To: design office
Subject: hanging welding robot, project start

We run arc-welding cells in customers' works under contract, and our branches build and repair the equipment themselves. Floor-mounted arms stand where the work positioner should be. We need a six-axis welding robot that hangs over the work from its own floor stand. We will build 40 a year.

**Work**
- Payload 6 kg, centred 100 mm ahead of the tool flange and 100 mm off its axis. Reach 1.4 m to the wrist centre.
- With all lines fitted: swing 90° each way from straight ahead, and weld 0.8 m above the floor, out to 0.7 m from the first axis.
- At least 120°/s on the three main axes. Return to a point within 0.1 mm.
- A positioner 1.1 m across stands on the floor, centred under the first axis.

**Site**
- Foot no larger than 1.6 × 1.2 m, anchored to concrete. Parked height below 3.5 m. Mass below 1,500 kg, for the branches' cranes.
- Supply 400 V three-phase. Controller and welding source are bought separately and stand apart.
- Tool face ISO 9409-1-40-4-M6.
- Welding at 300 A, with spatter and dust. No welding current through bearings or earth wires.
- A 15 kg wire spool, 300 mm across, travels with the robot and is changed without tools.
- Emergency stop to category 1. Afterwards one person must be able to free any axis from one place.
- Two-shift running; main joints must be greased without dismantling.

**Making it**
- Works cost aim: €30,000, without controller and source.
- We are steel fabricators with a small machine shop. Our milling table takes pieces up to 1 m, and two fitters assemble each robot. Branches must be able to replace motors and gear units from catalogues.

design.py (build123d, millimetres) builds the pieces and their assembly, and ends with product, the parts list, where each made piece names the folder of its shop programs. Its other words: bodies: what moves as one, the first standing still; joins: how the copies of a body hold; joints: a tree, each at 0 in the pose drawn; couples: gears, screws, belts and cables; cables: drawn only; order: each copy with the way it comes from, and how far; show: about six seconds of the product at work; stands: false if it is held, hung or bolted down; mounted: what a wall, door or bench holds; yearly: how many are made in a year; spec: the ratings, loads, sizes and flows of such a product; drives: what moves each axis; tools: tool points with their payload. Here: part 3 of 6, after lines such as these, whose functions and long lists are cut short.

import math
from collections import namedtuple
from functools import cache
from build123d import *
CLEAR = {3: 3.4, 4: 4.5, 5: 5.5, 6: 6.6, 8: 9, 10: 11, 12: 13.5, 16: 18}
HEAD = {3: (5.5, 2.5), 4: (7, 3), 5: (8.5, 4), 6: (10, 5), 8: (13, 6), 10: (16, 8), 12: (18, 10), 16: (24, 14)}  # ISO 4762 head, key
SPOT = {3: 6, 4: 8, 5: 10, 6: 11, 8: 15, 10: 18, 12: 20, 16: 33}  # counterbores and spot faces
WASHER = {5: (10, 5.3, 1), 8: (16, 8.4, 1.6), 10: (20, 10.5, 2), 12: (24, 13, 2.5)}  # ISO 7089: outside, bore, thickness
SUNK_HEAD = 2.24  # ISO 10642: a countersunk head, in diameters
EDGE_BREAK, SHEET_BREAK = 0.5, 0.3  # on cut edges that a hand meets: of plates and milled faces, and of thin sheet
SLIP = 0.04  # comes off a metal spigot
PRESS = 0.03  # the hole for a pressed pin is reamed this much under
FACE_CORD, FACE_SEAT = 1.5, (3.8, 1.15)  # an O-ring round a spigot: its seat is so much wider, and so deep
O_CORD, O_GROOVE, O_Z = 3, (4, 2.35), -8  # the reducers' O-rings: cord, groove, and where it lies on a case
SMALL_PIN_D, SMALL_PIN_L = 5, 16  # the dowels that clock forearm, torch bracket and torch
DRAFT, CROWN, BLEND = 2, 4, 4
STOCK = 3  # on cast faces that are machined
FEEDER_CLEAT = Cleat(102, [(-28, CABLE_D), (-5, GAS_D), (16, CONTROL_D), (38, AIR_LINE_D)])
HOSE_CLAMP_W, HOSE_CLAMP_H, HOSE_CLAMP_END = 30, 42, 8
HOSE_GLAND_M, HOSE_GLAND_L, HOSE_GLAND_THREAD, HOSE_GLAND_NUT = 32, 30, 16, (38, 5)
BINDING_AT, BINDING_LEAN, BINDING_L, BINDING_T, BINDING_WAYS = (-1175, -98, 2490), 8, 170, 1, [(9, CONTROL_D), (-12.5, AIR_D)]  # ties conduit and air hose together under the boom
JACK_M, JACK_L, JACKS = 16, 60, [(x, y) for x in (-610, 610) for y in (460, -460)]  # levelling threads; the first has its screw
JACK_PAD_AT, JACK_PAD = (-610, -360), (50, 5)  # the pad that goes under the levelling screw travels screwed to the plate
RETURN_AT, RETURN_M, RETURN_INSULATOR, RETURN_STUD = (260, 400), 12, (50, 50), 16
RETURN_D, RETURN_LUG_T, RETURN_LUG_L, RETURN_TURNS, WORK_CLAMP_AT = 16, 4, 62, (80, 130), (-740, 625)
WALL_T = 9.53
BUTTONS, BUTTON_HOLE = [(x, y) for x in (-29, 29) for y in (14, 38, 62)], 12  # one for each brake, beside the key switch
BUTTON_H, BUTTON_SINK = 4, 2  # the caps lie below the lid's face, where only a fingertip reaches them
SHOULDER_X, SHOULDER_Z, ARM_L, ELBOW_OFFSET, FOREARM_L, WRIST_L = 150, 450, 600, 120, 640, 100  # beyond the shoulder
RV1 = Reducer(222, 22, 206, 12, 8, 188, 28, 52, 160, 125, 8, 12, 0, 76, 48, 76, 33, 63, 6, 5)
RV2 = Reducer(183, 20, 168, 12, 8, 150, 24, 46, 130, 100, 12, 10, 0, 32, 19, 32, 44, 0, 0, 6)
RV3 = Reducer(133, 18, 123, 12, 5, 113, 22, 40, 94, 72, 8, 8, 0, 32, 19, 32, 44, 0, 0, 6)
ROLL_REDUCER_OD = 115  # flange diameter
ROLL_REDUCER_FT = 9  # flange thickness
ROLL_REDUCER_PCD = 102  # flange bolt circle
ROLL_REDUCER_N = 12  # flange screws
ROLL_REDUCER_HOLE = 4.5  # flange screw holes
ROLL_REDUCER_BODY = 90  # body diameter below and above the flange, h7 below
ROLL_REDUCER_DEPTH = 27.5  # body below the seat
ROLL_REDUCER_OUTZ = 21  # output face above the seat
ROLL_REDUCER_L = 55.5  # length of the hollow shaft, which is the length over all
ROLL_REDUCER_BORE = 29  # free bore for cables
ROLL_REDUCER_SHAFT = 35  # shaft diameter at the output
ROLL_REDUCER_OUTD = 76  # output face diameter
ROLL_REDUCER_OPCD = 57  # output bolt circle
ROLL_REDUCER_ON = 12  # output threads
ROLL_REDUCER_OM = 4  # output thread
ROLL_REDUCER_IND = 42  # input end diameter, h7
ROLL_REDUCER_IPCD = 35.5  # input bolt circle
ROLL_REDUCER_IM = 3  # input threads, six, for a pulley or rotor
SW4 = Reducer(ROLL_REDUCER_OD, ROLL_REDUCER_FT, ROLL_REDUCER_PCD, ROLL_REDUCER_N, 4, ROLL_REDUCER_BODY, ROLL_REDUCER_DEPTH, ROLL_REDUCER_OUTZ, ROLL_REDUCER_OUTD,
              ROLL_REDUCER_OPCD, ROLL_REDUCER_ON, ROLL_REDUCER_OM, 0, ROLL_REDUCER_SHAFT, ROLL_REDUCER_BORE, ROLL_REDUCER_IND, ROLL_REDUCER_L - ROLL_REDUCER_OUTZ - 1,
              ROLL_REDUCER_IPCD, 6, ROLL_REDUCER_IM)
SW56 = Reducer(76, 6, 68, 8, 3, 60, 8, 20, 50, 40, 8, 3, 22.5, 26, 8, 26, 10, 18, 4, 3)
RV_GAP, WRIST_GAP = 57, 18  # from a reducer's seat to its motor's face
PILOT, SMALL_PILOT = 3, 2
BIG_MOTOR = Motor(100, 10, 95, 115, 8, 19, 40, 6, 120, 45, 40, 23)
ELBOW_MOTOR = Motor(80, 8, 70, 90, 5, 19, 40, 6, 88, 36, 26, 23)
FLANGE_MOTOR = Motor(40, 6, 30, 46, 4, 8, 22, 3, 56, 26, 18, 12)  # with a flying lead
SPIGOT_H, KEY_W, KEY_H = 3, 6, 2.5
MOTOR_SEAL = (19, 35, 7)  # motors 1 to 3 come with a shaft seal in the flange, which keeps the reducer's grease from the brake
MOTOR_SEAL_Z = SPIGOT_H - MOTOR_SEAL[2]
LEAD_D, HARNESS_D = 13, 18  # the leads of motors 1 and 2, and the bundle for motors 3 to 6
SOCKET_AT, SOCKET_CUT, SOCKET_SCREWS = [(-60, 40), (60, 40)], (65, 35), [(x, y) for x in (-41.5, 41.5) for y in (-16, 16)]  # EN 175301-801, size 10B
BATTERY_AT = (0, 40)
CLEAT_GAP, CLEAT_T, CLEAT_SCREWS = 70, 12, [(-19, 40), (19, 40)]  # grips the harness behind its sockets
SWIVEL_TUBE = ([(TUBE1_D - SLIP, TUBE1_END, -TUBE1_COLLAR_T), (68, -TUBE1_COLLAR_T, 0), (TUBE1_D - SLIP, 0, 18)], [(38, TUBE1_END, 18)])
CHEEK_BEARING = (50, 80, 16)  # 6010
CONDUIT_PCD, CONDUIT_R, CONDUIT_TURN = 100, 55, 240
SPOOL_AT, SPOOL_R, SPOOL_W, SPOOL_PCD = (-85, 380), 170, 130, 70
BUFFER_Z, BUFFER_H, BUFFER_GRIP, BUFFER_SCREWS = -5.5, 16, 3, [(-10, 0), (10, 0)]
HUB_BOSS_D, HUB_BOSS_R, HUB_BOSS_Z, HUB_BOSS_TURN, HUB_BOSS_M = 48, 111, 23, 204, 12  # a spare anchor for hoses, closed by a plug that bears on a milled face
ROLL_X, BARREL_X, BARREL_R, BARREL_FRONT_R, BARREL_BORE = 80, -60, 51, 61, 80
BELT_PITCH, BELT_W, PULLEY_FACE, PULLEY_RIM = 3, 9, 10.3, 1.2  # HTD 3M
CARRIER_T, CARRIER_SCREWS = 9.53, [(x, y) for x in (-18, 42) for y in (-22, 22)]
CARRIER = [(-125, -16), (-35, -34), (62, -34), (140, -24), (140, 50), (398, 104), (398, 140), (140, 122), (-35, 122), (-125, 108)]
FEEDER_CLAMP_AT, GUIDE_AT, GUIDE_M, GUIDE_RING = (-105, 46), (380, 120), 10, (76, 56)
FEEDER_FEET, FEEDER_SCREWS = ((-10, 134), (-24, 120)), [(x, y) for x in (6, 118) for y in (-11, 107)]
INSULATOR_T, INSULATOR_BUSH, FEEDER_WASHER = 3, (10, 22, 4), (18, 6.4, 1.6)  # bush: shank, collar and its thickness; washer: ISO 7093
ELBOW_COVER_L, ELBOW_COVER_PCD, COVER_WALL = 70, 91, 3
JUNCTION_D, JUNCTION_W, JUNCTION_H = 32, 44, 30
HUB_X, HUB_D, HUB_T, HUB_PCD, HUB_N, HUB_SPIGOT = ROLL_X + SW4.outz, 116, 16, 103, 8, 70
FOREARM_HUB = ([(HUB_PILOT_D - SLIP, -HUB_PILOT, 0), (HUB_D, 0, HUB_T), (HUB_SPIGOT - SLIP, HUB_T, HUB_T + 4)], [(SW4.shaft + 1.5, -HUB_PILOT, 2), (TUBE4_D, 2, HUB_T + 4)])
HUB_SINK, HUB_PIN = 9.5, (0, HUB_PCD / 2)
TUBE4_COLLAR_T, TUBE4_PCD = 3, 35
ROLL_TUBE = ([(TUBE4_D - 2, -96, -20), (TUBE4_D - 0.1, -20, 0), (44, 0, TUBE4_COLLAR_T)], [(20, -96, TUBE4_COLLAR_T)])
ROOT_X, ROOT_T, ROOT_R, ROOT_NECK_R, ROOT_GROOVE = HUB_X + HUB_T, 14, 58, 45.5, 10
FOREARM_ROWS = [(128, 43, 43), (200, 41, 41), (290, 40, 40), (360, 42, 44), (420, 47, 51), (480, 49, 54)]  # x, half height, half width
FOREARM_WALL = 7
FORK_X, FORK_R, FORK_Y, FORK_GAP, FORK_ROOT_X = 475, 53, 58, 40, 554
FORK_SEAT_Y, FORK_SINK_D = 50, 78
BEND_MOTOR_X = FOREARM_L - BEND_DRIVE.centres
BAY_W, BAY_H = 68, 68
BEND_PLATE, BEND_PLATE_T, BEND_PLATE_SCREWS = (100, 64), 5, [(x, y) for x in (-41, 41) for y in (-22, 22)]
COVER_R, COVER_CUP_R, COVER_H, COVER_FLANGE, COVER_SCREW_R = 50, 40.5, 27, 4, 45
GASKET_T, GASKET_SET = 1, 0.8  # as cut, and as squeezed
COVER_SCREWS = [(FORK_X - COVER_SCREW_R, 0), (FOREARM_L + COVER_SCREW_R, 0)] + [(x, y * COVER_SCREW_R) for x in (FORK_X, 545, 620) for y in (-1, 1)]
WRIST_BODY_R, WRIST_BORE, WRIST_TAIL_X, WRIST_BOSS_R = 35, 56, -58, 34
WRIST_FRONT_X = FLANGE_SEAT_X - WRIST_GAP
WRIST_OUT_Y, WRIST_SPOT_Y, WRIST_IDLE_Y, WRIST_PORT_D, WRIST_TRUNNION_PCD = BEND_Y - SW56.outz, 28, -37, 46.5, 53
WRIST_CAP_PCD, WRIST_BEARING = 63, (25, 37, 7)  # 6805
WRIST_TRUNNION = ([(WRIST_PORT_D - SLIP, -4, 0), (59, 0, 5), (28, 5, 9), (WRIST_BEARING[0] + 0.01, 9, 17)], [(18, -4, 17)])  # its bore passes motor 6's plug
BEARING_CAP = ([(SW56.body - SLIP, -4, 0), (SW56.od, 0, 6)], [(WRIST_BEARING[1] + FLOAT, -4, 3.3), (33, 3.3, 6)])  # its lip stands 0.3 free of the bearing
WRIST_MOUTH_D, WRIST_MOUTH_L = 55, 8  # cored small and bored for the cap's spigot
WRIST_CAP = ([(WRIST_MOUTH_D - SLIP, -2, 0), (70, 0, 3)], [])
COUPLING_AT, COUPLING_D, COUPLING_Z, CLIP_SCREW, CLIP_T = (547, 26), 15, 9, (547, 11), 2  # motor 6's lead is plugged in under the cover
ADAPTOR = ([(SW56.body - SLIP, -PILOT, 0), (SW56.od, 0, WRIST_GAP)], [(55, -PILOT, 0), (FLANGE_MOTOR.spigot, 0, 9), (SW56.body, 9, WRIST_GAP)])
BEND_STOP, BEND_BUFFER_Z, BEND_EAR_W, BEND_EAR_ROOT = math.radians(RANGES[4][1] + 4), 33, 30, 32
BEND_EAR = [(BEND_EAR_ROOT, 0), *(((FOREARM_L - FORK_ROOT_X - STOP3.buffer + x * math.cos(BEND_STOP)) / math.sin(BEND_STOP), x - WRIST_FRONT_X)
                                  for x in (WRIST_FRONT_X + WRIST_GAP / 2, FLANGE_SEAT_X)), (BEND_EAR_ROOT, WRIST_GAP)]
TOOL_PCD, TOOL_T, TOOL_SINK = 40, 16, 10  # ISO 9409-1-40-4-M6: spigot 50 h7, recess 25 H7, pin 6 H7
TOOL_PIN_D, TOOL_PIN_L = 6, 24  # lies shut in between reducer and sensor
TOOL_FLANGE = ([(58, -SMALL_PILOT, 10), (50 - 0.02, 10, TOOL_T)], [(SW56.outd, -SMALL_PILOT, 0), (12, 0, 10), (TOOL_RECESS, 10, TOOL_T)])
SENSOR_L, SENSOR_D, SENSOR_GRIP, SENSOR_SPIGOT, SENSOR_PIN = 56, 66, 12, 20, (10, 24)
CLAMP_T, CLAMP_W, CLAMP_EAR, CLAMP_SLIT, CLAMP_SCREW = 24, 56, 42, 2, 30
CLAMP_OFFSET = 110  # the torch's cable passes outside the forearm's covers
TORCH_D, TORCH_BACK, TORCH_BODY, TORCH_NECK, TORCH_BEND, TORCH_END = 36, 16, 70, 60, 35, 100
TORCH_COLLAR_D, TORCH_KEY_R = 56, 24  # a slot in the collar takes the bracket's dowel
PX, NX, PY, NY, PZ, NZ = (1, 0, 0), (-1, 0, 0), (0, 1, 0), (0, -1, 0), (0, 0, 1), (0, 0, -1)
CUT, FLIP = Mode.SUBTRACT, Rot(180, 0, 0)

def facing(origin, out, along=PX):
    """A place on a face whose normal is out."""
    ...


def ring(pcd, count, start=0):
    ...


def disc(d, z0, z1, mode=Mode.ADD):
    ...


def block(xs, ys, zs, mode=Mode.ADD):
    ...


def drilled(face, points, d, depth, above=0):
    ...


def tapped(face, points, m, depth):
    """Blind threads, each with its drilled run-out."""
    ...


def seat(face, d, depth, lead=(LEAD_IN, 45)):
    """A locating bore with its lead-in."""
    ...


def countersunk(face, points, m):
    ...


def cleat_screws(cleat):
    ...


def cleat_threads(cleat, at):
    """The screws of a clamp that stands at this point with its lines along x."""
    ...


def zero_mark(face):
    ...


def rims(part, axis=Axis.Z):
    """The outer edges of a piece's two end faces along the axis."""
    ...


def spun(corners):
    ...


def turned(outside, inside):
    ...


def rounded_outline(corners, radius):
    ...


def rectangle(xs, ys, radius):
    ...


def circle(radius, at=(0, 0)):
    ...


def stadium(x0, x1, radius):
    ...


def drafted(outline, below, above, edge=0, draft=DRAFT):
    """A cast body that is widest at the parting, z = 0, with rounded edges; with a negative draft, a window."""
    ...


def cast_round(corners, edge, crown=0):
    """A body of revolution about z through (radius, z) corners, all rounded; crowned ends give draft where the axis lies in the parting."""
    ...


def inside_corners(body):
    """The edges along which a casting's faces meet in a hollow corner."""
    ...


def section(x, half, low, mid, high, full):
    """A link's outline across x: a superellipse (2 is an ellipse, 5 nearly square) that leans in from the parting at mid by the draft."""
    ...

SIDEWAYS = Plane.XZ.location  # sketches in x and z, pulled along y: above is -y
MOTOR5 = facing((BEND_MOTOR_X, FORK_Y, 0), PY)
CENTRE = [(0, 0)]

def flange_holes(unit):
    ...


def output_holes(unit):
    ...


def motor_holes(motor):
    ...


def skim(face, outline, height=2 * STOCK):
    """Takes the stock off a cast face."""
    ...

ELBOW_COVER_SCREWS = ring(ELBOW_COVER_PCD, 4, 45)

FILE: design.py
def make_elbow_cover():
    with BuildPart() as cover:
        add(cast_round([(BARREL_R, -20), (BARREL_R, COVER_FLANGE + 12), (BARREL_R - 5, ELBOW_COVER_L)], 9))
        split(bisect_by=Plane.XY)
        add(cast_round([(BARREL_BORE / 2 - 2, -20), (BARREL_BORE / 2 - 2, ELBOW_COVER_L - COVER_WALL)], 6), mode=CUT)
        drilled(Pos(Z=COVER_FLANGE), ELBOW_COVER_SCREWS, CLEAR[4], COVER_FLANGE)
        with BuildSketch(Plane.XY.offset(COVER_FLANGE)):  # flutes for the screws
            with PolarLocations(ELBOW_COVER_PCD / 2 + 5, 4, 45):
                SlotCenterToCenter(10, 9)
        extrude(amount=ELBOW_COVER_L, mode=CUT)
        drilled(Pos(Z=ELBOW_COVER_L), CENTRE, JUNCTION_D + 0.6, 2 * COVER_WALL)
    return cover.part


FEEDER_CLAMP_HOLES = cleat_threads(FEEDER_CLEAT, FEEDER_CLAMP_AT)


def make_feeder_carrier():
    top = Pos(Z=CARRIER_T)
    with BuildPart() as carrier:
        extrude(rounded_outline(CARRIER, 10), CARRIER_T)
        chamfer(rims(carrier.part), EDGE_BREAK)
        drilled(top, CARRIER_SCREWS, CLEAR[6], CARRIER_T)
        countersunk(top, CARRIER_SCREWS, 6)
        drilled(top, FEEDER_SCREWS + FEEDER_CLAMP_HOLES, 6, CARRIER_T)
        drilled(top, [GUIDE_AT], GUIDE_M, CARRIER_T)
    return carrier.part


def make_feeder_insulator():  # stands out beyond the feeder all round
    with BuildPart() as plate:
        extrude(rectangle((FEEDER_X[0] - 5, FEEDER_X[1] + 5), (FEEDER_FEET[1][0] - 5, FEEDER_FEET[1][1] + 5), 6), INSULATOR_T)
        drilled(Pos(Z=INSULATOR_T), FEEDER_SCREWS, INSULATOR_BUSH[0] + 0.4, INSULATOR_T)
    return plate.part


def make_elbow_gasket():
    with BuildPart() as gasket:
        disc(2 * BARREL_R, 0, GASKET_T)
        disc(BARREL_BORE - 2, 0, GASKET_T, CUT)
        drilled(Pos(Z=GASKET_T), ELBOW_COVER_SCREWS, CLEAR[4], GASKET_T)
    return gasket.part


# ---------------------------------------------------------------- forearm and wrist
ALONG_X = facing((0, 0, 0), PX, PY)
ROOT_FACE = facing((ROOT_X, 0, 0), NX, NY)
FORK_FACES = [facing((0, FORK_Y, 0), PY), facing((0, -FORK_Y, 0), NY)]
BEND_BUFFERS = [facing((FORK_ROOT_X, 0, z), PX, PY) for z in (-BEND_BUFFER_Z, BEND_BUFFER_Z)]
HUB_SCREWS, TUBE4_SCREWS = ring(HUB_PCD, HUB_N, 180 / HUB_N), ring(TUBE4_PCD, 2)
HUB_MARK = facing((-HUB_D / 2, 0, 2), NX, PY)
FORK_MARK = facing((FOREARM_L + FORK_R - (FORK_GAP + 4) * math.tan(math.radians(DRAFT)), -FORK_GAP - 4, 0), PX, PY)
ADAPTOR_MARK, FLANGE_MARK = facing((-SW56.od / 2, 0, 10), NX, PY), facing((-TOOL_FLANGE[0][0][0] / 2, 0, 4), NX, PY)
BAY = rectangle((BEND_MOTOR_X - BAY_W / 2, BEND_MOTOR_X + BAY_W / 2), (-BAY_H / 2, BAY_H / 2), 6)


def make_forearm_hub():
    with BuildPart() as hub:
        turned(*FOREARM_HUB)
        drilled(Pos(Z=HUB_T + 4), output_holes(SW4), SPOT[SW4.om], HUB_SINK)
        drilled(Pos(Z=HUB_T), output_holes(SW4), CLEAR[SW4.om], HUB_T)
        drilled(Pos(Z=HUB_T), HUB_SCREWS, 5, HUB_T)
        tapped(Pos(Z=HUB_T + 4), TUBE4_SCREWS, 3, 7)
        drilled(Pos(Z=HUB_T), [HUB_PIN], SMALL_PIN_D - PRESS, SMALL_PIN_L / 2)
        zero_mark(HUB_MARK)
    return hub.part


def make_roll_tube():
    with BuildPart() as tube:
        turned(*ROLL_TUBE)
        drilled(Pos(Z=TUBE4_COLLAR_T), TUBE4_SCREWS, CLEAR[3], TUBE4_COLLAR_T)
    return tube.part


@cache
def forearm_casting():
    """The outer body and the cored rooms, as cast; the parting is y = 0."""
    tube = lambda wall, rows: SIDEWAYS * Solid.make_loft([section(x, high - wall, wall - wide, 0, wide - wall, 2 + (x - ROOT_X) / 400) for x, high, wide in rows])
    with BuildPart() as outer:
        add(tube(0, FOREARM_ROWS))
        add(ALONG_X * cast_round([(ROOT_R + 0.5, ROOT_X - STOCK), (ROOT_R, ROOT_X + ROOT_T + 2), (ROOT_NECK_R - 1, ROOT_X + ROOT_T + 3),
                                  (ROOT_NECK_R - 6, ROOT_X + 50)], 2, CROWN))
        add(SIDEWAYS * drafted(stadium(FORK_X, FOREARM_L, FORK_R), FORK_Y + STOCK, FORK_Y + STOCK))
    with BuildPart() as room:
        add(tube(FOREARM_WALL + 3, FOREARM_ROWS) & Pos(ROOT_X + 35, 0, 0) * Box(400, 200, 200, align=(Align.MIN, Align.CENTER, Align.CENTER), mode=Mode.PRIVATE))
        with Locations(ALONG_X):
            disc(HUB_SPIGOT - 2 * STOCK - 2, ROOT_X - 40, ROOT_X + 45)
        extrude(SIDEWAYS * BAY, FORK_Y + 30, both=True)
    with BuildPart() as gap:
        extrude(rectangle((FORK_ROOT_X, FOREARM_L + FORK_R + 30), (-FORK_GAP, FORK_GAP), 10), FORK_R + 25, both=True)
    return outer.part, room.part, gap.part

def make_forearm():
    outer, *rooms = forearm_casting()
    with BuildPart() as forearm:
        add(outer)
        add(rooms, mode=CUT)
        split(bisect_by=Plane(ROOT_FACE), keep=Keep.BOTTOM)
        seat(ROOT_FACE, HUB_SPIGOT, 6)
        extrude(ROOT_FACE * Pos(Z=-ROOT_T) * (circle(ROOT_R + 5) - circle(ROOT_NECK_R)), ROOT_GROOVE, dir=PX, mode=CUT)
        flange = forearm.faces().filter_by(Axis.X).filter_by_position(Axis.X, ROOT_X - 1, ROOT_X + ROOT_T + 1).sort_by(SortBy.AREA)[-2:]
        chamfer([edge for face in flange for edge in face.outer_wire().edges()], EDGE_BREAK)
        drilled(ROOT_FACE, HUB_SCREWS, CLEAR[5], ROOT_T)
        drilled(ROOT_FACE, [HUB_PIN], SMALL_PIN_D, SMALL_PIN_L / 2 + 1)
        zero_mark(FORK_MARK)
        for face in FORK_FACES:
            skim(face, stadium(FORK_X, FOREARM_L, FORK_R + 3))
            drilled(face, [(FOREARM_L, 0)], FORK_SINK_D, FORK_Y - FORK_SEAT_Y)
            sunk = face * Pos(FOREARM_L, 0, FORK_SEAT_Y - FORK_Y)
            seat(sunk, SW56.body, FORK_SEAT_Y - FORK_GAP + 1)
            drilled(sunk, flange_holes(SW56), SW56.m, FORK_SEAT_Y - FORK_GAP + 1)
            tapped(face, COVER_SCREWS, 4, 9)
        chamfer(rims(forearm.part, Axis.Y), EDGE_BREAK)
        tapped(MOTOR5, BEND_PLATE_SCREWS, 4, 9)
        tapped(FORK_FACES[1], [CLIP_SCREW], 4, 9)
        for face in BEND_BUFFERS:
            tapped(face, BUFFER_SCREWS, 4, 8)
    return forearm.part


def make_forearm_cover():
    with BuildPart() as cover:
        extrude(stadium(FORK_X, FOREARM_L, COVER_CUP_R), COVER_H)
        fillet(cover.faces().sort_by(Axis.Z)[-1].edges(), 7)
        extrude(stadium(FORK_X, FOREARM_L, COVER_R), COVER_FLANGE)
        with BuildPart(mode=CUT) as hollow:
            extrude(stadium(FORK_X, FOREARM_L, COVER_CUP_R - 2), COVER_H - COVER_WALL)
            fillet(hollow.faces().sort_by(Axis.Z)[-1].edges(), 4.5)
        drilled(Pos(Z=COVER_FLANGE), COVER_SCREWS, CLEAR[4], COVER_FLANGE)
    return cover.part


def make_cover_gasket():
    with BuildPart() as gasket:
        extrude(stadium(FORK_X, FOREARM_L, COVER_R) - stadium(FORK_X, FOREARM_L, COVER_CUP_R - 1), GASKET_T)
        drilled(Pos(Z=GASKET_T), COVER_SCREWS, CLEAR[4], GASKET_T)
    return gasket.part


WRIST_FRONT = facing((WRIST_FRONT_X, 0, 0), PX, PY)
WRIST_TAIL = facing((WRIST_TAIL_X, 0, 0), NX, NY)
WRIST_DRIVEN = facing((0, WRIST_OUT_Y + SMALL_PILOT, 0), PY)
WRIST_IDLE = facing((0, WRIST_IDLE_Y, 0), NY)
WRIST_CAP_SCREWS, WRIST_TRUNNION_SCREWS = ring(WRIST_CAP_PCD, 4, 45), ring(WRIST_TRUNNION_PCD, 4, 45)


@cache
def wrist_casting():
    """The outer body and the cored room, as cast; the parting is y = 0."""
    with BuildPart() as outer:
        add(ALONG_X * cast_round([(WRIST_BODY_R + 0.5, WRIST_TAIL_X - STOCK), (WRIST_BODY_R + 0.5, 22), (SW56.od / 2, 33),
                                  (SW56.od / 2, WRIST_FRONT_X + STOCK)], 2, CROWN))
        add(SIDEWAYS * drafted(circle(WRIST_BOSS_R), WRIST_OUT_Y + SMALL_PILOT + STOCK, STOCK - WRIST_IDLE_Y))
        fillet(inside_corners(outer.part), BLEND / 2)
    with BuildPart() as room:
        with Locations(ALONG_X):
            disc(WRIST_MOUTH_D - 2 * STOCK, WRIST_TAIL_X - 30, WRIST_FRONT_X)
            disc(WRIST_BORE, WRIST_TAIL_X + WRIST_MOUTH_L, WRIST_FRONT_X + 30)
    return outer.part, room.part


def make_wrist_housing():
    outer, room = wrist_casting()
    with BuildPart() as housing:
        add(outer)
        add(room, mode=CUT)
        for face in (WRIST_FRONT, WRIST_TAIL):
            split(bisect_by=Plane(face), keep=Keep.BOTTOM)
        seat(WRIST_FRONT, SW56.body, PILOT + 1)
        tapped(WRIST_FRONT, flange_holes(SW56), SW56.m, 8)
        seat(WRIST_TAIL, WRIST_MOUTH_D, WRIST_MOUTH_L + 1)
        tapped(WRIST_TAIL, WRIST_CAP_SCREWS, 3, 7)
        skim(WRIST_DRIVEN, circle(WRIST_BOSS_R + 1))
        seat(WRIST_DRIVEN, SW56.outd, SMALL_PILOT)
        drilled(WRIST_DRIVEN, output_holes(SW56), CLEAR[3], WRIST_OUT_Y)
        skim(WRIST_IDLE, circle(WRIST_BOSS_R + 1))
        seat(WRIST_IDLE, WRIST_PORT_D, 24)
        drilled(facing((0, WRIST_SPOT_Y, 0), NY), output_holes(SW56), SPOT[3], 0, WRIST_SPOT_Y)
        tapped(WRIST_IDLE, WRIST_TRUNNION_SCREWS, 3, 7)
    return housing.part


def make_wrist_trunnion():
    with BuildPart() as trunnion:
        turned(*WRIST_TRUNNION)
        drilled(Pos(Z=5), WRIST_TRUNNION_SCREWS, CLEAR[3], 5)
    return trunnion.part


def make_bearing_cap():
    with BuildPart() as cap:
        turned(*BEARING_CAP)
        drilled(Pos(Z=SW56.ft), flange_holes(SW56), CLEAR[3], SW56.ft)
    return cap.part


def make_wrist_cap():
    with BuildPart() as cap:
        turned(*WRIST_CAP)
        drilled(Pos(Z=3), WRIST_CAP_SCREWS, CLEAR[3], 3)
    return cap.part


def make_motor_adaptor():
    with BuildPart() as adaptor:
        turned(*ADAPTOR)
        for side in (-1, 1):  # ears for the bend stop
            extrude(Plane.YZ * rounded_outline([(side * y, z) for y, z in BEND_EAR], 2), BEND_EAR_W / 2, both=True)
        drilled(Pos(Z=WRIST_GAP), flange_holes(SW56), CLEAR[3], WRIST_GAP)
        drilled(Pos(Z=9), motor_holes(FLANGE_MOTOR), FLANGE_MOTOR.m, 9)
        zero_mark(ADAPTOR_MARK)
    return adaptor.part


TOOL_SCREWS, TOOL_PIN = ring(TOOL_PCD, 4, 45), (TOOL_PCD / 2, 0)


def make_tool_flange():
    face = Pos(Z=TOOL_T)
    with BuildPart() as flange:
        turned(*TOOL_FLANGE)
        drilled(face, output_holes(SW56), SPOT[3], TOOL_SINK)
        drilled(face, output_holes(SW56), CLEAR[3], TOOL_T)
        drilled(face, TOOL_SCREWS, 6, TOOL_T)
        drilled(face, [TOOL_PIN], TOOL_PIN_D, TOOL_T)
        zero_mark(FLANGE_MARK)
    return flange.part


CLAMP_SCREWS, TORCH_PIN = ring(TOOL_PCD, 4), (0, CLAMP_OFFSET - TORCH_KEY_R)
CLAMP_SIDE = facing((CLAMP_W / 2, CLAMP_OFFSET + CLAMP_SCREW, CLAMP_T / 2), PX, PY)


def make_torch_bracket():  # of laminate, which insulates the torch from the arm
    with BuildPart() as bracket:
        extrude(rectangle((-CLAMP_W / 2, CLAMP_W / 2), (-CLAMP_W / 2, CLAMP_OFFSET + CLAMP_EAR), 6), CLAMP_T)
        seat(Pos(0, CLAMP_OFFSET, CLAMP_T), TORCH_D, CLAMP_T)
        seat(FLIP, SENSOR_SPIGOT, CLAMP_T)
        drilled(Pos(Z=CLAMP_T), [SENSOR_PIN], SMALL_PIN_D - PRESS, CLAMP_T)
        drilled(Pos(Z=CLAMP_T), [TORCH_PIN], SMALL_PIN_D - PRESS, SMALL_PIN_L - 6)
        drilled(Pos(Z=CLAMP_T), CLAMP_SCREWS, CLEAR[5], CLAMP_T)
        block((-CLAMP_SLIT / 2, CLAMP_SLIT / 2), (CLAMP_OFFSET, CLAMP_OFFSET + CLAMP_EAR), (0, CLAMP_T), CUT)
        drilled(CLAMP_SIDE, CENTRE, CLEAR[6], CLAMP_W / 2)
        drilled(CLAMP_SIDE, CENTRE, 6, CLAMP_W)
    return bracket.part


# ================================================================ bought parts
def hexagon(across, z0, z1, mode=Mode.ADD):
    with BuildSketch(Plane.XY.offset(z0)) as outline:
        RegularPolygon(across / 2, 6, major_radius=False)
    extrude(outline.sketch, z1 - z0, mode=mode)


def pad(width, height, z0, z1, radius, at=(0, 0), mode=Mode.ADD):
    extrude(Pos(*at, z0) * rectangle((-width / 2, width / 2), (-height / 2, height / 2), radius), z1 - z0, mode=mode)


@cache
def cap_screw(m, length):
    head, key = HEAD[m]
    with BuildPart() as screw:
        spun([(0, -length), (m / 2 - 0.3, -length), (m / 2, 0.3 - length), (m / 2, 0), (head / 2, 0), (head / 2, 0.9 * m), (head / 2 - 0.1 * m, m), (0, m)])
        hexagon(key, 0.45 * m, m, CUT)
    return screw.part


def sunk_screw(m, length):
    with BuildPart() as screw:
        spun([(0, -length), (m / 2 - 0.6, -length), (m / 2, 0.6 - length), (m / 2, (1 - SUNK_HEAD) * m / 2), (SUNK_HEAD * m / 2, 0), (0, 0)])
        hexagon(2 * m / 3, -0.44 * m, 0, CUT)
    return screw.part


@cache
def sleeve(outside, bore, length):
    with BuildPart() as tube:
        disc(outside, 0, length)
        disc(bore, 0, length, CUT)
    return tube.part


@cache
def nut(m, across, height):
    with BuildPart() as part:
        hexagon(across, 0, height)
        disc(m, 0, height, CUT)
    return part.part


@cache
def dowel(d, length):
    with BuildPart() as pin:
        turned([(d, 0, length)], [])
    return pin.part


@cache
def eye_bolt(m, shank, outer, inner):
    wire = (outer - inner) / 2
    with BuildPart() as bolt:
        spun([(0, -shank), (m / 2, -shank), (m / 2, 0), (inner / 2, 0), (inner / 2, 0.35 * wire), (0.3 * wire, 0.75 * wire), (0, 0.75 * wire)])
        with Locations(Location((0, 0, outer / 2), (90, 0, 0))):
            Torus(outer / 2 - wire / 2, wire / 2)
    return bolt.part


def set_screw(m, length):
    with BuildPart() as screw:
        disc(m, -length, 0)
        hexagon(m / 2, -m / 2, 0, CUT)
    return screw.part


def square_washer():
    with BuildPart() as washer:
        pad(JACK_PAD[0], JACK_PAD[0], 0, JACK_PAD[1], 1)
        disc(JACK_M + 1.5, 0, JACK_PAD[1], CUT)
    return washer.part


def return_insulator():
    across, height = RETURN_INSULATOR
    with BuildPart() as insulator:
        turned([(RETURN_M, -RETURN_STUD, 0), (across - 10, 0, 34), (across, 34, 39), (across - 14, 39, height)], [])
        hexagon(across, 0, 16)
        disc(RETURN_M, height - 18, height, CUT)
    return insulator.part


RETURN_LUG_END = facing((RETURN_LUG_L, 0, RETURN_D / 2), PX, PY)


def return_lug():
    with BuildPart() as lug:
        pad(48, 24, 0, RETURN_LUG_T, 6, (11, 0))
        with Locations(RETURN_LUG_END):
            disc(RETURN_D + 1, -30, 0)  # crimp barrel
        disc(WASHER[RETURN_M][1], 0, RETURN_LUG_T, CUT)
    return lug.part


def work_clamp():
    """It lies on its side, with its lead's socket at the origin."""
    with BuildPart() as clamp:
        extrude(rectangle((-150, -50), (-15, 60), 12), 24)
        block((-130, -75), (12, 60), (0, 24), CUT)
        with Locations(facing((0, 0, 12), NX, PY)):
            disc(22, 0, 55)
        with Locations(facing((-100, 40, 12), PX, PY)):  # spindle, its pad and its head
            disc(12, 0, 75)
            disc(22, -6, 0)
            disc(22, 75, 87)
    return clamp.part


def hose_clamp(cleat):
    """Two halves, drawn as one; its lines run along y."""
    with BuildPart() as clamp:
        pad(cleat.span + 2 * HOSE_CLAMP_END, HOSE_CLAMP_W, 0, HOSE_CLAMP_H, 4)
        for across, d in cleat.ways:
            drilled(facing((across, HOSE_CLAMP_W / 2, HOSE_CLAMP_H / 2), PY), CENTRE, d, HOSE_CLAMP_W)
        drilled(Pos(Z=HOSE_CLAMP_H), cleat_screws(cleat), CLEAR[6], HOSE_CLAMP_H)
    return clamp.part


def hose_gland(bore):
    with BuildPart() as body:
        turned([(HOSE_GLAND_M, -HOSE_GLAND_THREAD, 0), (HOSE_GLAND_M + 3, 0, HOSE_GLAND_L)], [])
        hexagon(HOSE_GLAND_M + 4, 0, 8)
        disc(bore, -HOSE_GLAND_THREAD, HOSE_GLAND_L, CUT)
    return body.part


def hose_binding():
    with BuildPart() as binding:
        with BuildSketch() as outline:
            for across, d in BINDING_WAYS:
                with Locations((across, 0)):
                    Circle(d / 2 + BINDING_T)
        extrude(outline.sketch, BINDING_L)
        for across, d in BINDING_WAYS:
            drilled(Pos(Z=BINDING_L), [(across, 0)], d, BINDING_L)
    return binding.part


def screw_plug():
    with BuildPart() as plug:
        turned([(HUB_BOSS_M, -8, 0), (32, 0, 2)], [])
        hexagon(6, -3, 2, CUT)
    return plug.part


def grease_nipple():
    with BuildPart() as nipple:
        spun([(0, -5.5), (3, -5.5), (3, 3), (2, 6), (3.25, 8), (2.2, 10.5), (0, 10.5)])
        hexagon(7, 0, 3)
    return nipple.part


def buffer(stop):
    with BuildPart() as cushion:
        pad(stop.length, BUFFER_H, 0, stop.buffer, 1)
        drilled(Pos(Z=BUFFER_GRIP), BUFFER_SCREWS, CLEAR[4], BUFFER_GRIP)
        drilled(Pos(Z=BUFFER_GRIP), BUFFER_SCREWS, SPOT[4], 0, stop.buffer)
    return cushion.part


def shaft_seal(size):
    """Its lip and open side are at the top."""
    shaft, outside, width = (size[0] / 2, size[1] / 2, size[2])
    with BuildPart() as seal:
        spun([(shaft + 1, 0), (outside, 0), (outside, width), (outside - 2, width), (outside - 2, 2), (shaft + 3, 2), (shaft + 3, width - 1), (shaft + 1, width - 1),
              (shaft - 0.2, width - 2.5), (shaft + 1, 2)])
    return seal.part


def o_ring(unit):
    with BuildPart() as seal:
        Torus(unit.body / 2 - O_GROOVE[1] + O_CORD / 2, O_CORD / 2)
    return seal.part


def face_ring(inside, cord=FACE_CORD):
    with BuildPart() as seal:
        Torus(inside / 2 + cord / 2, cord / 2)
    return seal.part


def thread_depth(unit):
    return 1.5 * unit.om + 2 * (unit is not SW4)


@cache
def reducer_case(unit):
    with BuildPart() as case:
        turned([(unit.body - SLIP, -unit.depth, 0), (unit.od, 0, unit.ft), (unit.body - SLIP, unit.ft, unit.outz - 4)],
               [(unit.shaft + 0.6, -unit.depth, 2), (unit.outd + 0.6, 2, unit.outz - 4)])
        drilled(Pos(Z=unit.ft), flange_holes(unit), CLEAR[unit.m], unit.ft)
        if unit in (RV1, RV2, RV3):
            add(Pos(Z=O_Z - O_GROOVE[0] / 2) * sleeve(unit.body + 2, unit.body - 2 * O_GROOVE[1], O_GROOVE[0]), mode=CUT)
    return case.part


@cache
def reducer_output(unit):
    with BuildPart() as carrier:
        turned([(unit.outd - SLIP, 2.3, unit.outz)], [(unit.shaft + 0.6, 2.3, unit.outz)])
        drilled(Pos(Z=unit.outz), output_holes(unit), unit.om, thread_depth(unit))
    return carrier.part


def make_roll_reducer_housing():
    up = (Align.CENTER, Align.CENTER, Align.MIN)
    with BuildPart() as case:
        with Locations((0, 0, -ROLL_REDUCER_DEPTH)):
            Cylinder(ROLL_REDUCER_BODY / 2, ROLL_REDUCER_DEPTH + ROLL_REDUCER_OUTZ - 1, align=up)
        chamfer(case.edges().filter_by(GeomType.CIRCLE), 0.8)
        Cylinder(ROLL_REDUCER_OD / 2, ROLL_REDUCER_FT, align=up)
        with Locations((0, 0, ROLL_REDUCER_FT)):
            with PolarLocations(ROLL_REDUCER_PCD / 2, ROLL_REDUCER_N):
                Hole(ROLL_REDUCER_HOLE / 2, ROLL_REDUCER_FT)
        with BuildSketch(Plane.XY.offset(0.2 * ROLL_REDUCER_DEPTH - ROLL_REDUCER_DEPTH)):  # joint of the input cover
            Circle(ROLL_REDUCER_BODY / 2 + 1)
            Circle(ROLL_REDUCER_BODY / 2 - 0.4, mode=Mode.SUBTRACT)
        extrude(amount=0.5, mode=Mode.SUBTRACT)
        with Locations((0, 0, -ROLL_REDUCER_DEPTH)):
            with PolarLocations(0.43 * ROLL_REDUCER_BODY, 6, start_angle=30):  # sunk screws of the cover
                Cylinder(0.035 * ROLL_REDUCER_BODY, 4, mode=Mode.SUBTRACT)
        with Locations((0, 0, 2)):  # the output turns in here, on its rollers
            Cylinder(ROLL_REDUCER_OUTD / 2 + 0.45, ROLL_REDUCER_OUTZ, align=up, mode=Mode.SUBTRACT)
        Hole(ROLL_REDUCER_SHAFT / 2 + 0.45)
    return case.part


def make_roll_reducer_output():
    with BuildPart() as disc:
        with Locations((0, 0, 2.3)):
            Cylinder(ROLL_REDUCER_OUTD / 2, ROLL_REDUCER_OUTZ - 2.3, align=(Align.CENTER, Align.CENTER, Align.MIN))
        chamfer(disc.edges().filter_by(GeomType.CIRCLE), 0.5)
        with Locations((0, 0, ROLL_REDUCER_OUTZ)):
            with PolarLocations(ROLL_REDUCER_OPCD / 2, ROLL_REDUCER_ON):
                Hole(ROLL_REDUCER_OM / 2, 1.5 * ROLL_REDUCER_OM)
            Cylinder(ROLL_REDUCER_SHAFT / 2 + 2.5, 2, mode=Mode.SUBTRACT)  # seat of the shaft's seal
        Hole(ROLL_REDUCER_SHAFT / 2 + 0.45)
    return disc.part


def make_roll_reducer_input_shaft():
    low, up = ROLL_REDUCER_OUTZ + 1 - ROLL_REDUCER_L, (Align.CENTER, Align.CENTER, Align.MIN)
    with BuildPart() as shaft:
        with Locations((0, 0, low)):
            Cylinder(ROLL_REDUCER_SHAFT / 2, ROLL_REDUCER_L, align=up)
            Cylinder(ROLL_REDUCER_IND / 2, -ROLL_REDUCER_DEPTH - 0.4 - low, align=up)
        with Locations((0, 0, low)):
            with PolarLocations(ROLL_REDUCER_IPCD / 2, 6):
                Cylinder(ROLL_REDUCER_IM / 2, 9, mode=Mode.SUBTRACT)
        Hole(ROLL_REDUCER_BORE / 2)
        chamfer(shaft.faces().sort_by(Axis.Z)[-1].edges(), 0.5)
    return shaft.part


def shaft_socket(motor, z0, z1):
    """The hollow for a motor's shaft, with its keyway or its flat."""
    with BuildSketch(Plane.XY.offset(z0)) as outline:
        Circle(motor.shaft / 2)
        if motor.shaft > 12:
            Rectangle(motor.shaft / 2 + KEY_H + 0.3, KEY_W, align=(Align.MIN, Align.CENTER))
        else:
            with Locations((motor.shaft - 1, 0)):
                Rectangle(motor.shaft, motor.shaft, mode=CUT)
    extrude(outline.sketch, z1 - z0, mode=CUT)


INPUT_WEB, INPUT_THREAD = {3: 4, 6: 8}, {SW4: 4.5, SW56: 5.4, RV1: 11}


@cache
def reducer_input(unit, motor=None, gap=0):
    with BuildPart() as shaft:
        disc(unit.shaft, -unit.inz, unit.outz - 4)
        disc(unit.ind, -unit.inz, -unit.depth - 0.4)
        if motor:
            end = motor.reach - gap
            shaft_socket(motor, -unit.inz, end)
            disc(CLEAR[motor.end], end, unit.outz, CUT)
            disc(SPOT[motor.end] + 2, end + INPUT_WEB[motor.end], unit.outz, CUT)
        else:
            disc(unit.bore, -unit.inz, unit.outz, CUT)
        if unit.inn:
            drilled(Pos(Z=-unit.inz) * FLIP, ring(unit.ipcd, unit.inn), unit.im, INPUT_THREAD[unit])
    return shaft.part


def motor_frame(motor, z0, z1, less=0):
    """A length of a motor's square frame, its corners relieved for the screws."""
    pad(motor.frame - less, motor.frame - less, z0, z1, motor.frame / 10)
    with BuildSketch(Plane.XY.offset(z0)) as reliefs:
        with PolarLocations(motor.pcd / 2 + 10, 4, 45):
            SlotCenterToCenter(20, HEAD[motor.m][0] + 2)
    extrude(reliefs.sketch, z1 - z0, mode=CUT)


def motor_length(motor):
    return motor.stator + motor.brake + motor.encoder


LEAD_OUTLET = facing((-FLANGE_MOTOR.frame / 2 - 3, 0, -WRIST_FRONT_X), NX, PY)  # motor 6's lead leaves on the bend axis


def socket_place(motor):
    return Pos(Z=-motor_length(motor)) * FLIP


def socket_height(motor):
    return motor.socket // 4 + 4


@cache
def motor_stator(motor):
    with BuildPart() as stator:
        motor_frame(motor, -motor.stator, -motor.ft)
        pad(motor.frame, motor.frame, -motor.ft, 0, motor.frame / 10)
        disc(motor.spigot - SLIP, 0, SPIGOT_H)
        drilled(Pos(), motor_holes(motor), CLEAR[motor.m], motor.ft)
        disc(motor.frame * 0.52, 6 - motor.stator, -motor.ft - 6, CUT)
        disc(motor.shaft + 0.6, -motor.stator, SPIGOT_H, CUT)
        if motor in (BIG_MOTOR, ELBOW_MOTOR):
            disc(MOTOR_SEAL[1], MOTOR_SEAL_Z, SPIGOT_H, CUT)
        if motor is FLANGE_MOTOR:
            with Locations(LEAD_OUTLET):
                disc(9, -3, 0)
    return stator.part


@cache
def motor_rotor(motor):
    with BuildPart() as rotor:
        disc(motor.shaft, -motor.stator - motor.brake - 8, motor.reach)
        disc(motor.frame * 0.5, 6.3 - motor.stator, -motor.ft - 6.3)  # magnets
        disc(motor.frame * 0.62, -motor.stator - motor.brake / 2 - 2, -motor.stator - motor.brake / 2 + 2)  # brake disc
        disc(motor.frame * 0.45, -motor.stator - motor.brake - 8, -motor.stator - motor.brake - 6)  # code disc
        if motor.shaft > 12:
            block((0, motor.shaft / 2 + KEY_H), (-KEY_W / 2, KEY_W / 2), (SPIGOT_H + 5, motor.reach - 2))
        else:
            block((motor.shaft / 2 - 1, motor.shaft), (-motor.shaft, motor.shaft), (SPIGOT_H + 1, motor.reach), CUT)
        disc(motor.end, motor.reach - 2.5 * motor.end, motor.reach, CUT)
    return rotor.part


@cache
def motor_brake(motor):
    with BuildPart() as brake:
        motor_frame(motor, -motor.stator - motor.brake, -motor.stator, 1)
        disc(motor.frame * 0.62 + 1, -motor.stator - motor.brake / 2 - 2.3, -motor.stator - motor.brake / 2 + 2.3, CUT)
        disc(motor.shaft + 0.6, -motor.stator - motor.brake, -motor.stator, CUT)
    return brake.part


@cache
def motor_encoder(motor):
    front = -motor.stator - motor.brake
    with BuildPart() as encoder:
        disc(motor.frame * 0.9, -motor_length(motor), front)
        fillet(encoder.faces().sort_by(Axis.Z)[0].edges(), motor.frame / 10)
        disc(motor.frame * 0.6, front - 11, front, CUT)
        if motor is not FLANGE_MOTOR:
            with Locations(socket_place(motor)):
                disc(motor.socket, 0, socket_height(motor))
    return encoder.part


def plug_outlet(motor):
    """Where the lead leaves a motor's plug, along z."""
    d, high = motor.socket, socket_height(motor)
    return facing((1.3 * d, 0, high + d / 2 + 2), PX, PY)


@cache
def motor_plug(motor):
    d, high = motor.socket, socket_height(motor)
    with BuildPart() as plug:
        disc(d + 4, 0, high + d + 4)
        with Locations(plug_outlet(motor)):
            disc(d - 2, -1.3 * d, 0)
        disc(d, 0, high, CUT)
    return plug.part


COUPLING_BACK, COUPLING_FACE, COUPLING_END = -17, 11, 46


def coupling_socket():
    with BuildPart() as socket:
        turned([(COUPLING_D, COUPLING_BACK, COUPLING_FACE), (FLANGE_MOTOR.socket, COUPLING_FACE, COUPLING_FACE + socket_height(FLANGE_MOTOR))], [])
    return socket.part


def coupling_plug():
    with BuildPart() as plug:
        turned([(FLANGE_MOTOR.socket + 4, 0, 14), (COUPLING_D - 1, 14, COUPLING_END - COUPLING_FACE)], [])
        disc(FLANGE_MOTOR.socket, 0, socket_height(FLANGE_MOTOR), CUT)
    return plug.part


def coupling_clip():
    tab = CLIP_SCREW[1] - COUPLING_AT[1]
    with BuildPart() as clip:
        disc(2 * COUPLING_Z, -5, 5)
        block((tab - 5, 0), (-COUPLING_Z, CLIP_T - COUPLING_Z), (-5, 5))
        disc(COUPLING_D, -5, 5, CUT)
        drilled(facing((tab, CLIP_T - COUPLING_Z, 0), PY), CENTRE, CLEAR[4], CLIP_T)
    return clip.part


PULLEY_W, PITCH_LINE, GROOVE_DEPTH = PULLEY_FACE + 2 * PULLEY_RIM, 0.38, 1.28


def pitch_radius(teeth):
    return teeth * BELT_PITCH / (2 * math.pi)


def belt_run(drive):
    """The angle of a belt's straight runs, and their length."""
    lean = math.asin((pitch_radius(drive.big) - pitch_radius(drive.small)) / drive.centres)
    return lean, drive.centres * math.cos(lean)


def on_belt(drive, s, out):
    """The point s along the pitch line, clockwise from the top of the big pulley, and out beyond it."""
    (a, run), r1, r2 = belt_run(drive), pitch_radius(drive.big), pitch_radius(drive.small)
    wrap = r2 * (math.pi - 2 * a)
    if s < run:
        return (r1 + out) * math.sin(a) + s * math.cos(a), (r1 + out) * math.cos(a) - s * math.sin(a)
    if s < run + wrap:
        t = math.pi / 2 - a - (s - run) / r2
        return drive.centres + (r2 + out) * math.cos(t), (r2 + out) * math.sin(t)
    if s < 2 * run + wrap:
        s -= run + wrap
        return drive.centres + (r2 + out) * math.sin(a) - s * math.cos(a), -(r2 + out) * math.cos(a) - s * math.sin(a)
    t = a - math.pi / 2 - (s - 2 * run - wrap) / r1
    return (r1 + out) * math.cos(t), (r1 + out) * math.sin(t)


def timing_belt(drive):
    tooth = ((-0.95, 0), (-0.5, 1.1), (0.5, 1.1), (0.95, 0))
    inside = [on_belt(drive, (k + 0.5) * BELT_PITCH + u, -PITCH_LINE - depth) for k in range(drive.belt) for u, depth in tooth]
    back = 0.8
    top1, top2 = on_belt(drive, 0, back), on_belt(drive, belt_run(drive)[1], back)
    with BuildPart() as belt:
        with BuildLine() as outside:
            Line(top1, top2)
            ThreePointArc(top2, (drive.centres + pitch_radius(drive.small) + back, 0), (top2[0], -top2[1]))
            Line((top2[0], -top2[1]), (top1[0], -top1[1]))
            ThreePointArc((top1[0], -top1[1]), (-pitch_radius(drive.big) - back, 0), top1)
        extrude(Pos(Z=-BELT_W / 2) * Face(outside.wire(), [Wire.make_polygon(inside)]), BELT_W, dir=PZ)
    return belt.part


def pulley_rim(teeth, phase, rim=PULLEY_RIM):
    """Teeth from z = 0, between two flanges if it has a rim; a groove lies at the angle phase."""
    r = pitch_radius(teeth) - PITCH_LINE
    groove = ((-1.1, 0), (-0.7, GROOVE_DEPTH), (0.7, GROOVE_DEPTH), (1.1, 0))
    corners = [((r - depth) * math.cos(a), (r - depth) * math.sin(a), rim) for k in range(teeth) for u, depth in groove
               for a in [phase + 2 * math.pi * k / teeth + u / r]]
    extrude(Face(Wire.make_polygon(corners)), PULLEY_W - 2 * rim, dir=PZ)
    if rim:
        with Locations((0, 0, 0), (0, 0, PULLEY_W - rim)):
            disc(2 * r + 4, 0, rim)


PULLEY_GRIP, PULLEY_WEB = 6, 3


def reducer_pulley(drive, unit, hand):
    with BuildPart() as pulley:
        pulley_rim(drive.big, hand * (math.pi / 2 - belt_run(drive)[0] + math.pi / drive.big))
        add(Pos(Z=-1.5) * sleeve(unit.ind + 5, unit.ind, 1.5))
        disc(unit.bore, 0, PULLEY_W, CUT)
        disc(unit.ipcd + 7, PULLEY_GRIP, PULLEY_W, CUT)
        drilled(Pos(Z=PULLEY_GRIP), ring(unit.ipcd, unit.inn), CLEAR[unit.im], PULLEY_GRIP)
    return pulley.part


def motor_pulley(drive, motor, z):
    """Without flanges, so that it slides into the belt; z: how far its teeth begin from the motor's face."""
    lean, run = belt_run(drive)
    with BuildPart() as pulley:
        pulley_rim(drive.small, math.pi / 2 - lean - (BELT_PITCH / 2 - run) / pitch_radius(drive.small), 0)
        disc(motor.shaft + 8, SPIGOT_H + 3 - z, 0)
        shaft_socket(motor, -z, motor.reach - z)
        disc(CLEAR[motor.end], 0, PULLEY_W, CUT)
        disc(SPOT[motor.end] + 1, motor.reach - z + PULLEY_WEB, PULLEY_W, CUT)
    return pulley.part


def inner_ring(bearing):
    bore, outside, width = bearing
    with BuildPart() as race:
        add(sleeve(bore + 0.32 * (outside - bore), bore, width))
        if bearing is CHEEK_BEARING:
            add(Pos(Z=width / 4) * sleeve(outside - 0.24 * (outside - bore), bore, width / 2))
    return race.part


def outer_ring(bearing):
    bore, outside, width = bearing
    with BuildPart() as race:
        disc(outside, 0.3, width - 0.3)
        add(sleeve(outside, outside - 0.32 * (outside - bore), width))
        disc(bore + 0.32 * (outside - bore) + 0.2, 0, width, CUT)
        if bearing is CHEEK_BEARING:  # the balls' groove
            disc(outside - 0.24 * (outside - bore) + 0.1, width / 4 - 0.05, 3 * width / 4 + 0.05, CUT)
    return race.part


CONDUIT_FLANGE = 6


def conduit_elbow():
    with BuildPart() as elbow:
        with BuildSketch(Plane.XY.offset(CONDUIT_FLANGE)):
            Circle(25)
            Circle(19, mode=CUT)
        revolve(axis=Axis((CONDUIT_R, 0, CONDUIT_FLANGE), PY), revolution_arc=90)
        pad(86, 86, 0, CONDUIT_FLANGE, 8)
        disc(38, 0, CONDUIT_FLANGE, CUT)
        drilled(Pos(Z=CONDUIT_FLANGE), ring(CONDUIT_PCD, 4, 45), CLEAR[5], CONDUIT_FLANGE)
    return elbow.part


def heavy_socket():
    with BuildPart() as socket:
        pad(93, 43, 0, 4, 4)
        pad(71, 38, 4, 26, 4)
        pad(SOCKET_CUT[0] - 1, SOCKET_CUT[1] - 1, -18, 0, 3)
        pad(59, 26, 12, 26, 2, mode=CUT)
        block((26.5, 29.5), (8, 13), (12, 26))  # key
        drilled(Pos(Z=4), SOCKET_SCREWS, CLEAR[4], 4)
    return socket.part


HOOD_TOP, HOOD_ENTRY = 100, 25


def heavy_plug():
    with BuildPart() as hood:
        pad(73, 42, 26, HOOD_TOP - 20, 5)
        chamfer(hood.faces().sort_by(Axis.Z)[-1].edges(), 4)
        pad(51, 24, 13, 26, 2)
        hexagon(30, HOOD_TOP - 20, HOOD_TOP - 12)
        disc(28, HOOD_TOP - 12, HOOD_TOP)
        with Locations((HOOD_ENTRY, 0, 0)):  # second gland, for the brakes' cable
            disc(14, HOOD_TOP - 20, HOOD_TOP)
    return hood.part


def battery_holder():
    with BuildPart() as holder:
        turned([(18, -52, -8), (20, -8, 0), (25, 0, 10)], [])
        block((-1, 1), (-13, 13), (8, 10), CUT)
    return holder.part


def standoff(m, across, length, stud=4):
    with BuildPart() as post:
        hexagon(across, 0, length)
        disc(m, -stud, 0)
        disc(m, length - 2 * m, length, CUT)
    return post.part


CLEAT_WAYS = [((SOCKET_AT[1][0] + 9, 40), LEAD_D), ((SOCKET_AT[1][0] - 9, 40), LEAD_D), (SOCKET_AT[0], HARNESS_D)]


def cable_cleat():
    with BuildPart() as cleat:
        pad(164, 28, -CLEAT_T, 0, 4, BATTERY_AT)
        for at, d in CLEAT_WAYS:
            drilled(Pos(), [at], d + 0.2, CLEAT_T)
        drilled(Pos(), CLEAT_SCREWS, CLEAR[4], CLEAT_T)
    return cleat.part


def grommet(hole, wall, rubber):
    with BuildPart() as bush:
        spun([(hole / 2 - rubber, -2), (hole / 2, -2), (hole / 2 + 1, 0), (hole / 2, 0), (hole / 2, wall), (hole / 2 + rubber, wall), (hole / 2 + rubber - 1, wall + 2.5),
              (hole / 2 - rubber, wall + 2.5)])
    return bush.part


def closed_grommet(hole, wall, ways=()):
    """A plug for a hole; each cable that passes is sealed in a way of its own."""
    with BuildPart() as plate:
        add(grommet(hole, wall, 4))
        disc(hole - 4, wall - 2, wall + 2.5)
        for at, d in ways:
            drilled(Pos(Z=wall + 2.5), [at], d + 0.2, 5)
    return plate.part


def edge_trim(length, width, radius):
    """Lines an opening in a face plate."""
    with BuildPart() as trim:
        for grow, z0, z1 in ((1, -WALL_T - 2, -WALL_T), (0, -WALL_T, 0), (5, 0, 2.5)):
            pad(length + 2 * grow, width + 2 * grow, z0, z1, radius + grow)
        pad(length - 6, width - 6, -WALL_T - 2, 2.5, radius - 3, mode=CUT)
    return trim.part


def button_cap():
    with BuildPart() as cap:
        spun([(0, 0), (BUTTON_HOLE / 2, 0), (BUTTON_HOLE / 2, BUTTON_H - 1), (0, BUTTON_H)])
    return cap.part


HARNESS_WAYS = [((-7.2, 7.5), LEAD_D), ((7.2, 7.5), LEAD_D), ((0, -8.5), HARNESS_D)]

def harness_clamp():
    with BuildPart() as clamp:
        disc(SWIVEL_TUBE[1][0][0] + 0.6, -16, 0)  # squeezed by the tube
        for at, d in HARNESS_WAYS:
            drilled(Pos(), [at], d + 0.2, 16)
    return clamp.part


def harness_junction():
    with BuildPart() as junction:
        disc(JUNCTION_D, -14, 0)
        pad(JUNCTION_W, 52, 0, JUNCTION_H, 6)
    return junction.part


SPOOL_BOSS, SPOOL_SKIN, SPOOL_L, SPOOL_BORE, SPOOL_DRIVER = 12, 3, 100, 50.5, (44.5, 0)  # EN ISO 544, S 300
SPOOL_BACK, SPOOL_FRONT = SPOOL_BOSS + 8, SPOOL_BOSS + SPOOL_W
SPOOL_SEAT, SPINDLE_D, SPINDLE_END, AXLE_D, KNOB_M = SPOOL_BACK + 6, 50, SPOOL_FRONT - 5, 25, 10
LID_PEGS, TUB_PEGS = ring(2 * SPOOL_R - 17, 4, 45)[2:], [(way * (SPOOL_R - 8.5), 30) for way in (-1, 1)]
TUB_CORNER = ((SPOOL_R, 110), (95, SPOOL_R))
LINER_PORT = facing((-(TUB_CORNER[0][0] + TUB_CORNER[1][0]) / 2, (TUB_CORNER[0][1] + TUB_CORNER[1][1]) / 2, 80),
                    (TUB_CORNER[0][1] - TUB_CORNER[1][1], TUB_CORNER[0][0] - TUB_CORNER[1][0], 0), PZ)  # on the corner that faces the elbow


def spool_hub():
    """Back plate and axle; the collar at its end presses the spindle onto the brake's lining."""
    with BuildPart() as hub:
        disc(2 * SPOOL_R + 8, SPOOL_BOSS, SPOOL_BACK)
        disc(100, 0, SPOOL_BOSS)
        disc(AXLE_D, SPOOL_BOSS, SPINDLE_END)
        disc(AXLE_D + 10, SPINDLE_END - 10, SPOOL_FRONT - SPOOL_SKIN)
        drilled(Pos(Z=SPOOL_FRONT - SPOOL_SKIN), CENTRE, KNOB_M, 20)
        drilled(FLIP, ring(SPOOL_PCD, 4, 45), 8, 17)
        drilled(Pos(Z=SPOOL_BACK), LID_PEGS + TUB_PEGS, 8.3, 8)
    return hub.part


def spool_spindle():
    with BuildPart() as spindle:
        turned([(106, SPOOL_BACK, SPOOL_SEAT), (SPINDLE_D, SPOOL_SEAT, SPINDLE_END)],
               [(AXLE_D + 0.2, SPOOL_BACK, SPINDLE_END - 10), (AXLE_D + 11, SPINDLE_END - 10, SPINDLE_END)])
        with Locations(SPOOL_DRIVER):
            disc(9.5, SPOOL_SEAT, SPOOL_SEAT + 12)
    return spindle.part


def case_fixings(points):
    """Two pegs into the back plate, and half the hole for the knob that holds tub and lid from the front."""
    with Locations(*points):
        disc(14, SPOOL_BACK, SPOOL_BACK + 20)
        disc(8, SPOOL_BOSS + 1, SPOOL_BACK)
    disc(CLEAR[KNOB_M], SPOOL_BACK, SPOOL_FRONT, CUT)


LATCH_FACE, LATCH_T, LATCH_W, LATCH_SCREWS = facing((SPOOL_R + 5, 0, SPOOL_BOSS + 68), PX, PY), 3, 35, [(5, -8), (5, 8)]


def spool_tub():
    (_, high), (wide, _) = TUB_CORNER
    trough = lambda less: rounded_outline([(less - SPOOL_R, -40), (SPOOL_R - less, -40), (SPOOL_R - less, high - less / 2), (wide - less / 2, SPOOL_R - less),
                                           (less / 2 - wide, SPOOL_R - less), (less - SPOOL_R, high - less / 2)], 15)
    with BuildPart() as tub:
        extrude(Pos(Z=SPOOL_BOSS) * trough(0), SPOOL_W)
        chamfer(tub.faces().sort_by(Axis.Z)[-1].edges(), 2)
        extrude(Pos(Z=SPOOL_BACK) * trough(SPOOL_SKIN), SPOOL_FRONT - SPOOL_BACK - SPOOL_SKIN, mode=CUT)
        split(bisect_by=Plane.XZ, keep=Keep.BOTTOM)
        with Locations((SPOOL_R - 1, 0), (-SPOOL_R - 5, 0)):  # rims along the seam
            block((0, 6), (0, 10), (SPOOL_BACK, SPOOL_FRONT - 2))
        block((SPOOL_R - 1, SPOOL_R + 2), (96, 101), (SPOOL_BACK, SPOOL_FRONT - 2))  # rib
        disc(2 * SPOOL_R + 8.4, 0, SPOOL_BACK, CUT)
        case_fixings(TUB_PEGS)
        drilled(LATCH_FACE, LATCH_SCREWS, 3, 6)
        with Locations(LINER_PORT):
            disc(22, -4, 12)
            disc(12, -8, 12, CUT)
    return tub.part


def spool_latch():
    with BuildPart() as latch:
        block((-16, 14), (-LATCH_W / 2, LATCH_W / 2), (0, LATCH_T))
        block((-11, 1), (7 - LATCH_W / 2, LATCH_W / 2 - 7), (0, LATCH_T), CUT)
        block((-16, -6.2), (-LATCH_W / 2, LATCH_W / 2), (-4, 0))  # hooks over the lid's rim
        drilled(Pos(Z=LATCH_T), LATCH_SCREWS, CLEAR[3], LATCH_T)
    return latch.part


def spool_lid():
    with BuildPart() as lid:
        disc(2 * SPOOL_R, SPOOL_BACK, SPOOL_FRONT)
        fillet(lid.faces().sort_by(Axis.Z)[-1].edges(), 6)
        block((-SPOOL_R - 4.5, SPOOL_R + 4.5), (-6, 0), (SPOOL_BACK, SPOOL_FRONT - 6))  # rims along the seam
        with PolarLocations(SPOOL_R, 2, -150, 240):  # ribs
            block((-1, 1.5), (-1.5, 1.5), (SPOOL_BACK, SPOOL_FRONT - 6))
        disc(2 * SPOOL_R - 2 * SPOOL_SKIN, SPOOL_BOSS, SPOOL_FRONT - SPOOL_SKIN, CUT)
        split(bisect_by=Plane.XZ)
        case_fixings(LID_PEGS)
    return lid.part


def case_knob():
    with BuildPart() as knob:
        turned([(KNOB_M, -20, 0), (36, 0, 6), (56, 6, 18)], [])
        drilled(Pos(Z=18), ring(62, 7), 16, 12)
    return knob.part


def wire_spool():
    with BuildPart() as spool:
        turned([(300, 0, 4), (272, 4, SPOOL_L - 4), (300, SPOOL_L - 4, SPOOL_L)], [(SPOOL_BORE, 0, SPOOL_L)])
        drilled(FLIP, [SPOOL_DRIVER], 10, 15)
    return spool.part


FEEDER_FOOT, FEEDER_X, FEEDER_OUT, FEEDER_IN = 8, (-31, 140), (160, 46, 56), (-52, 46, 56)
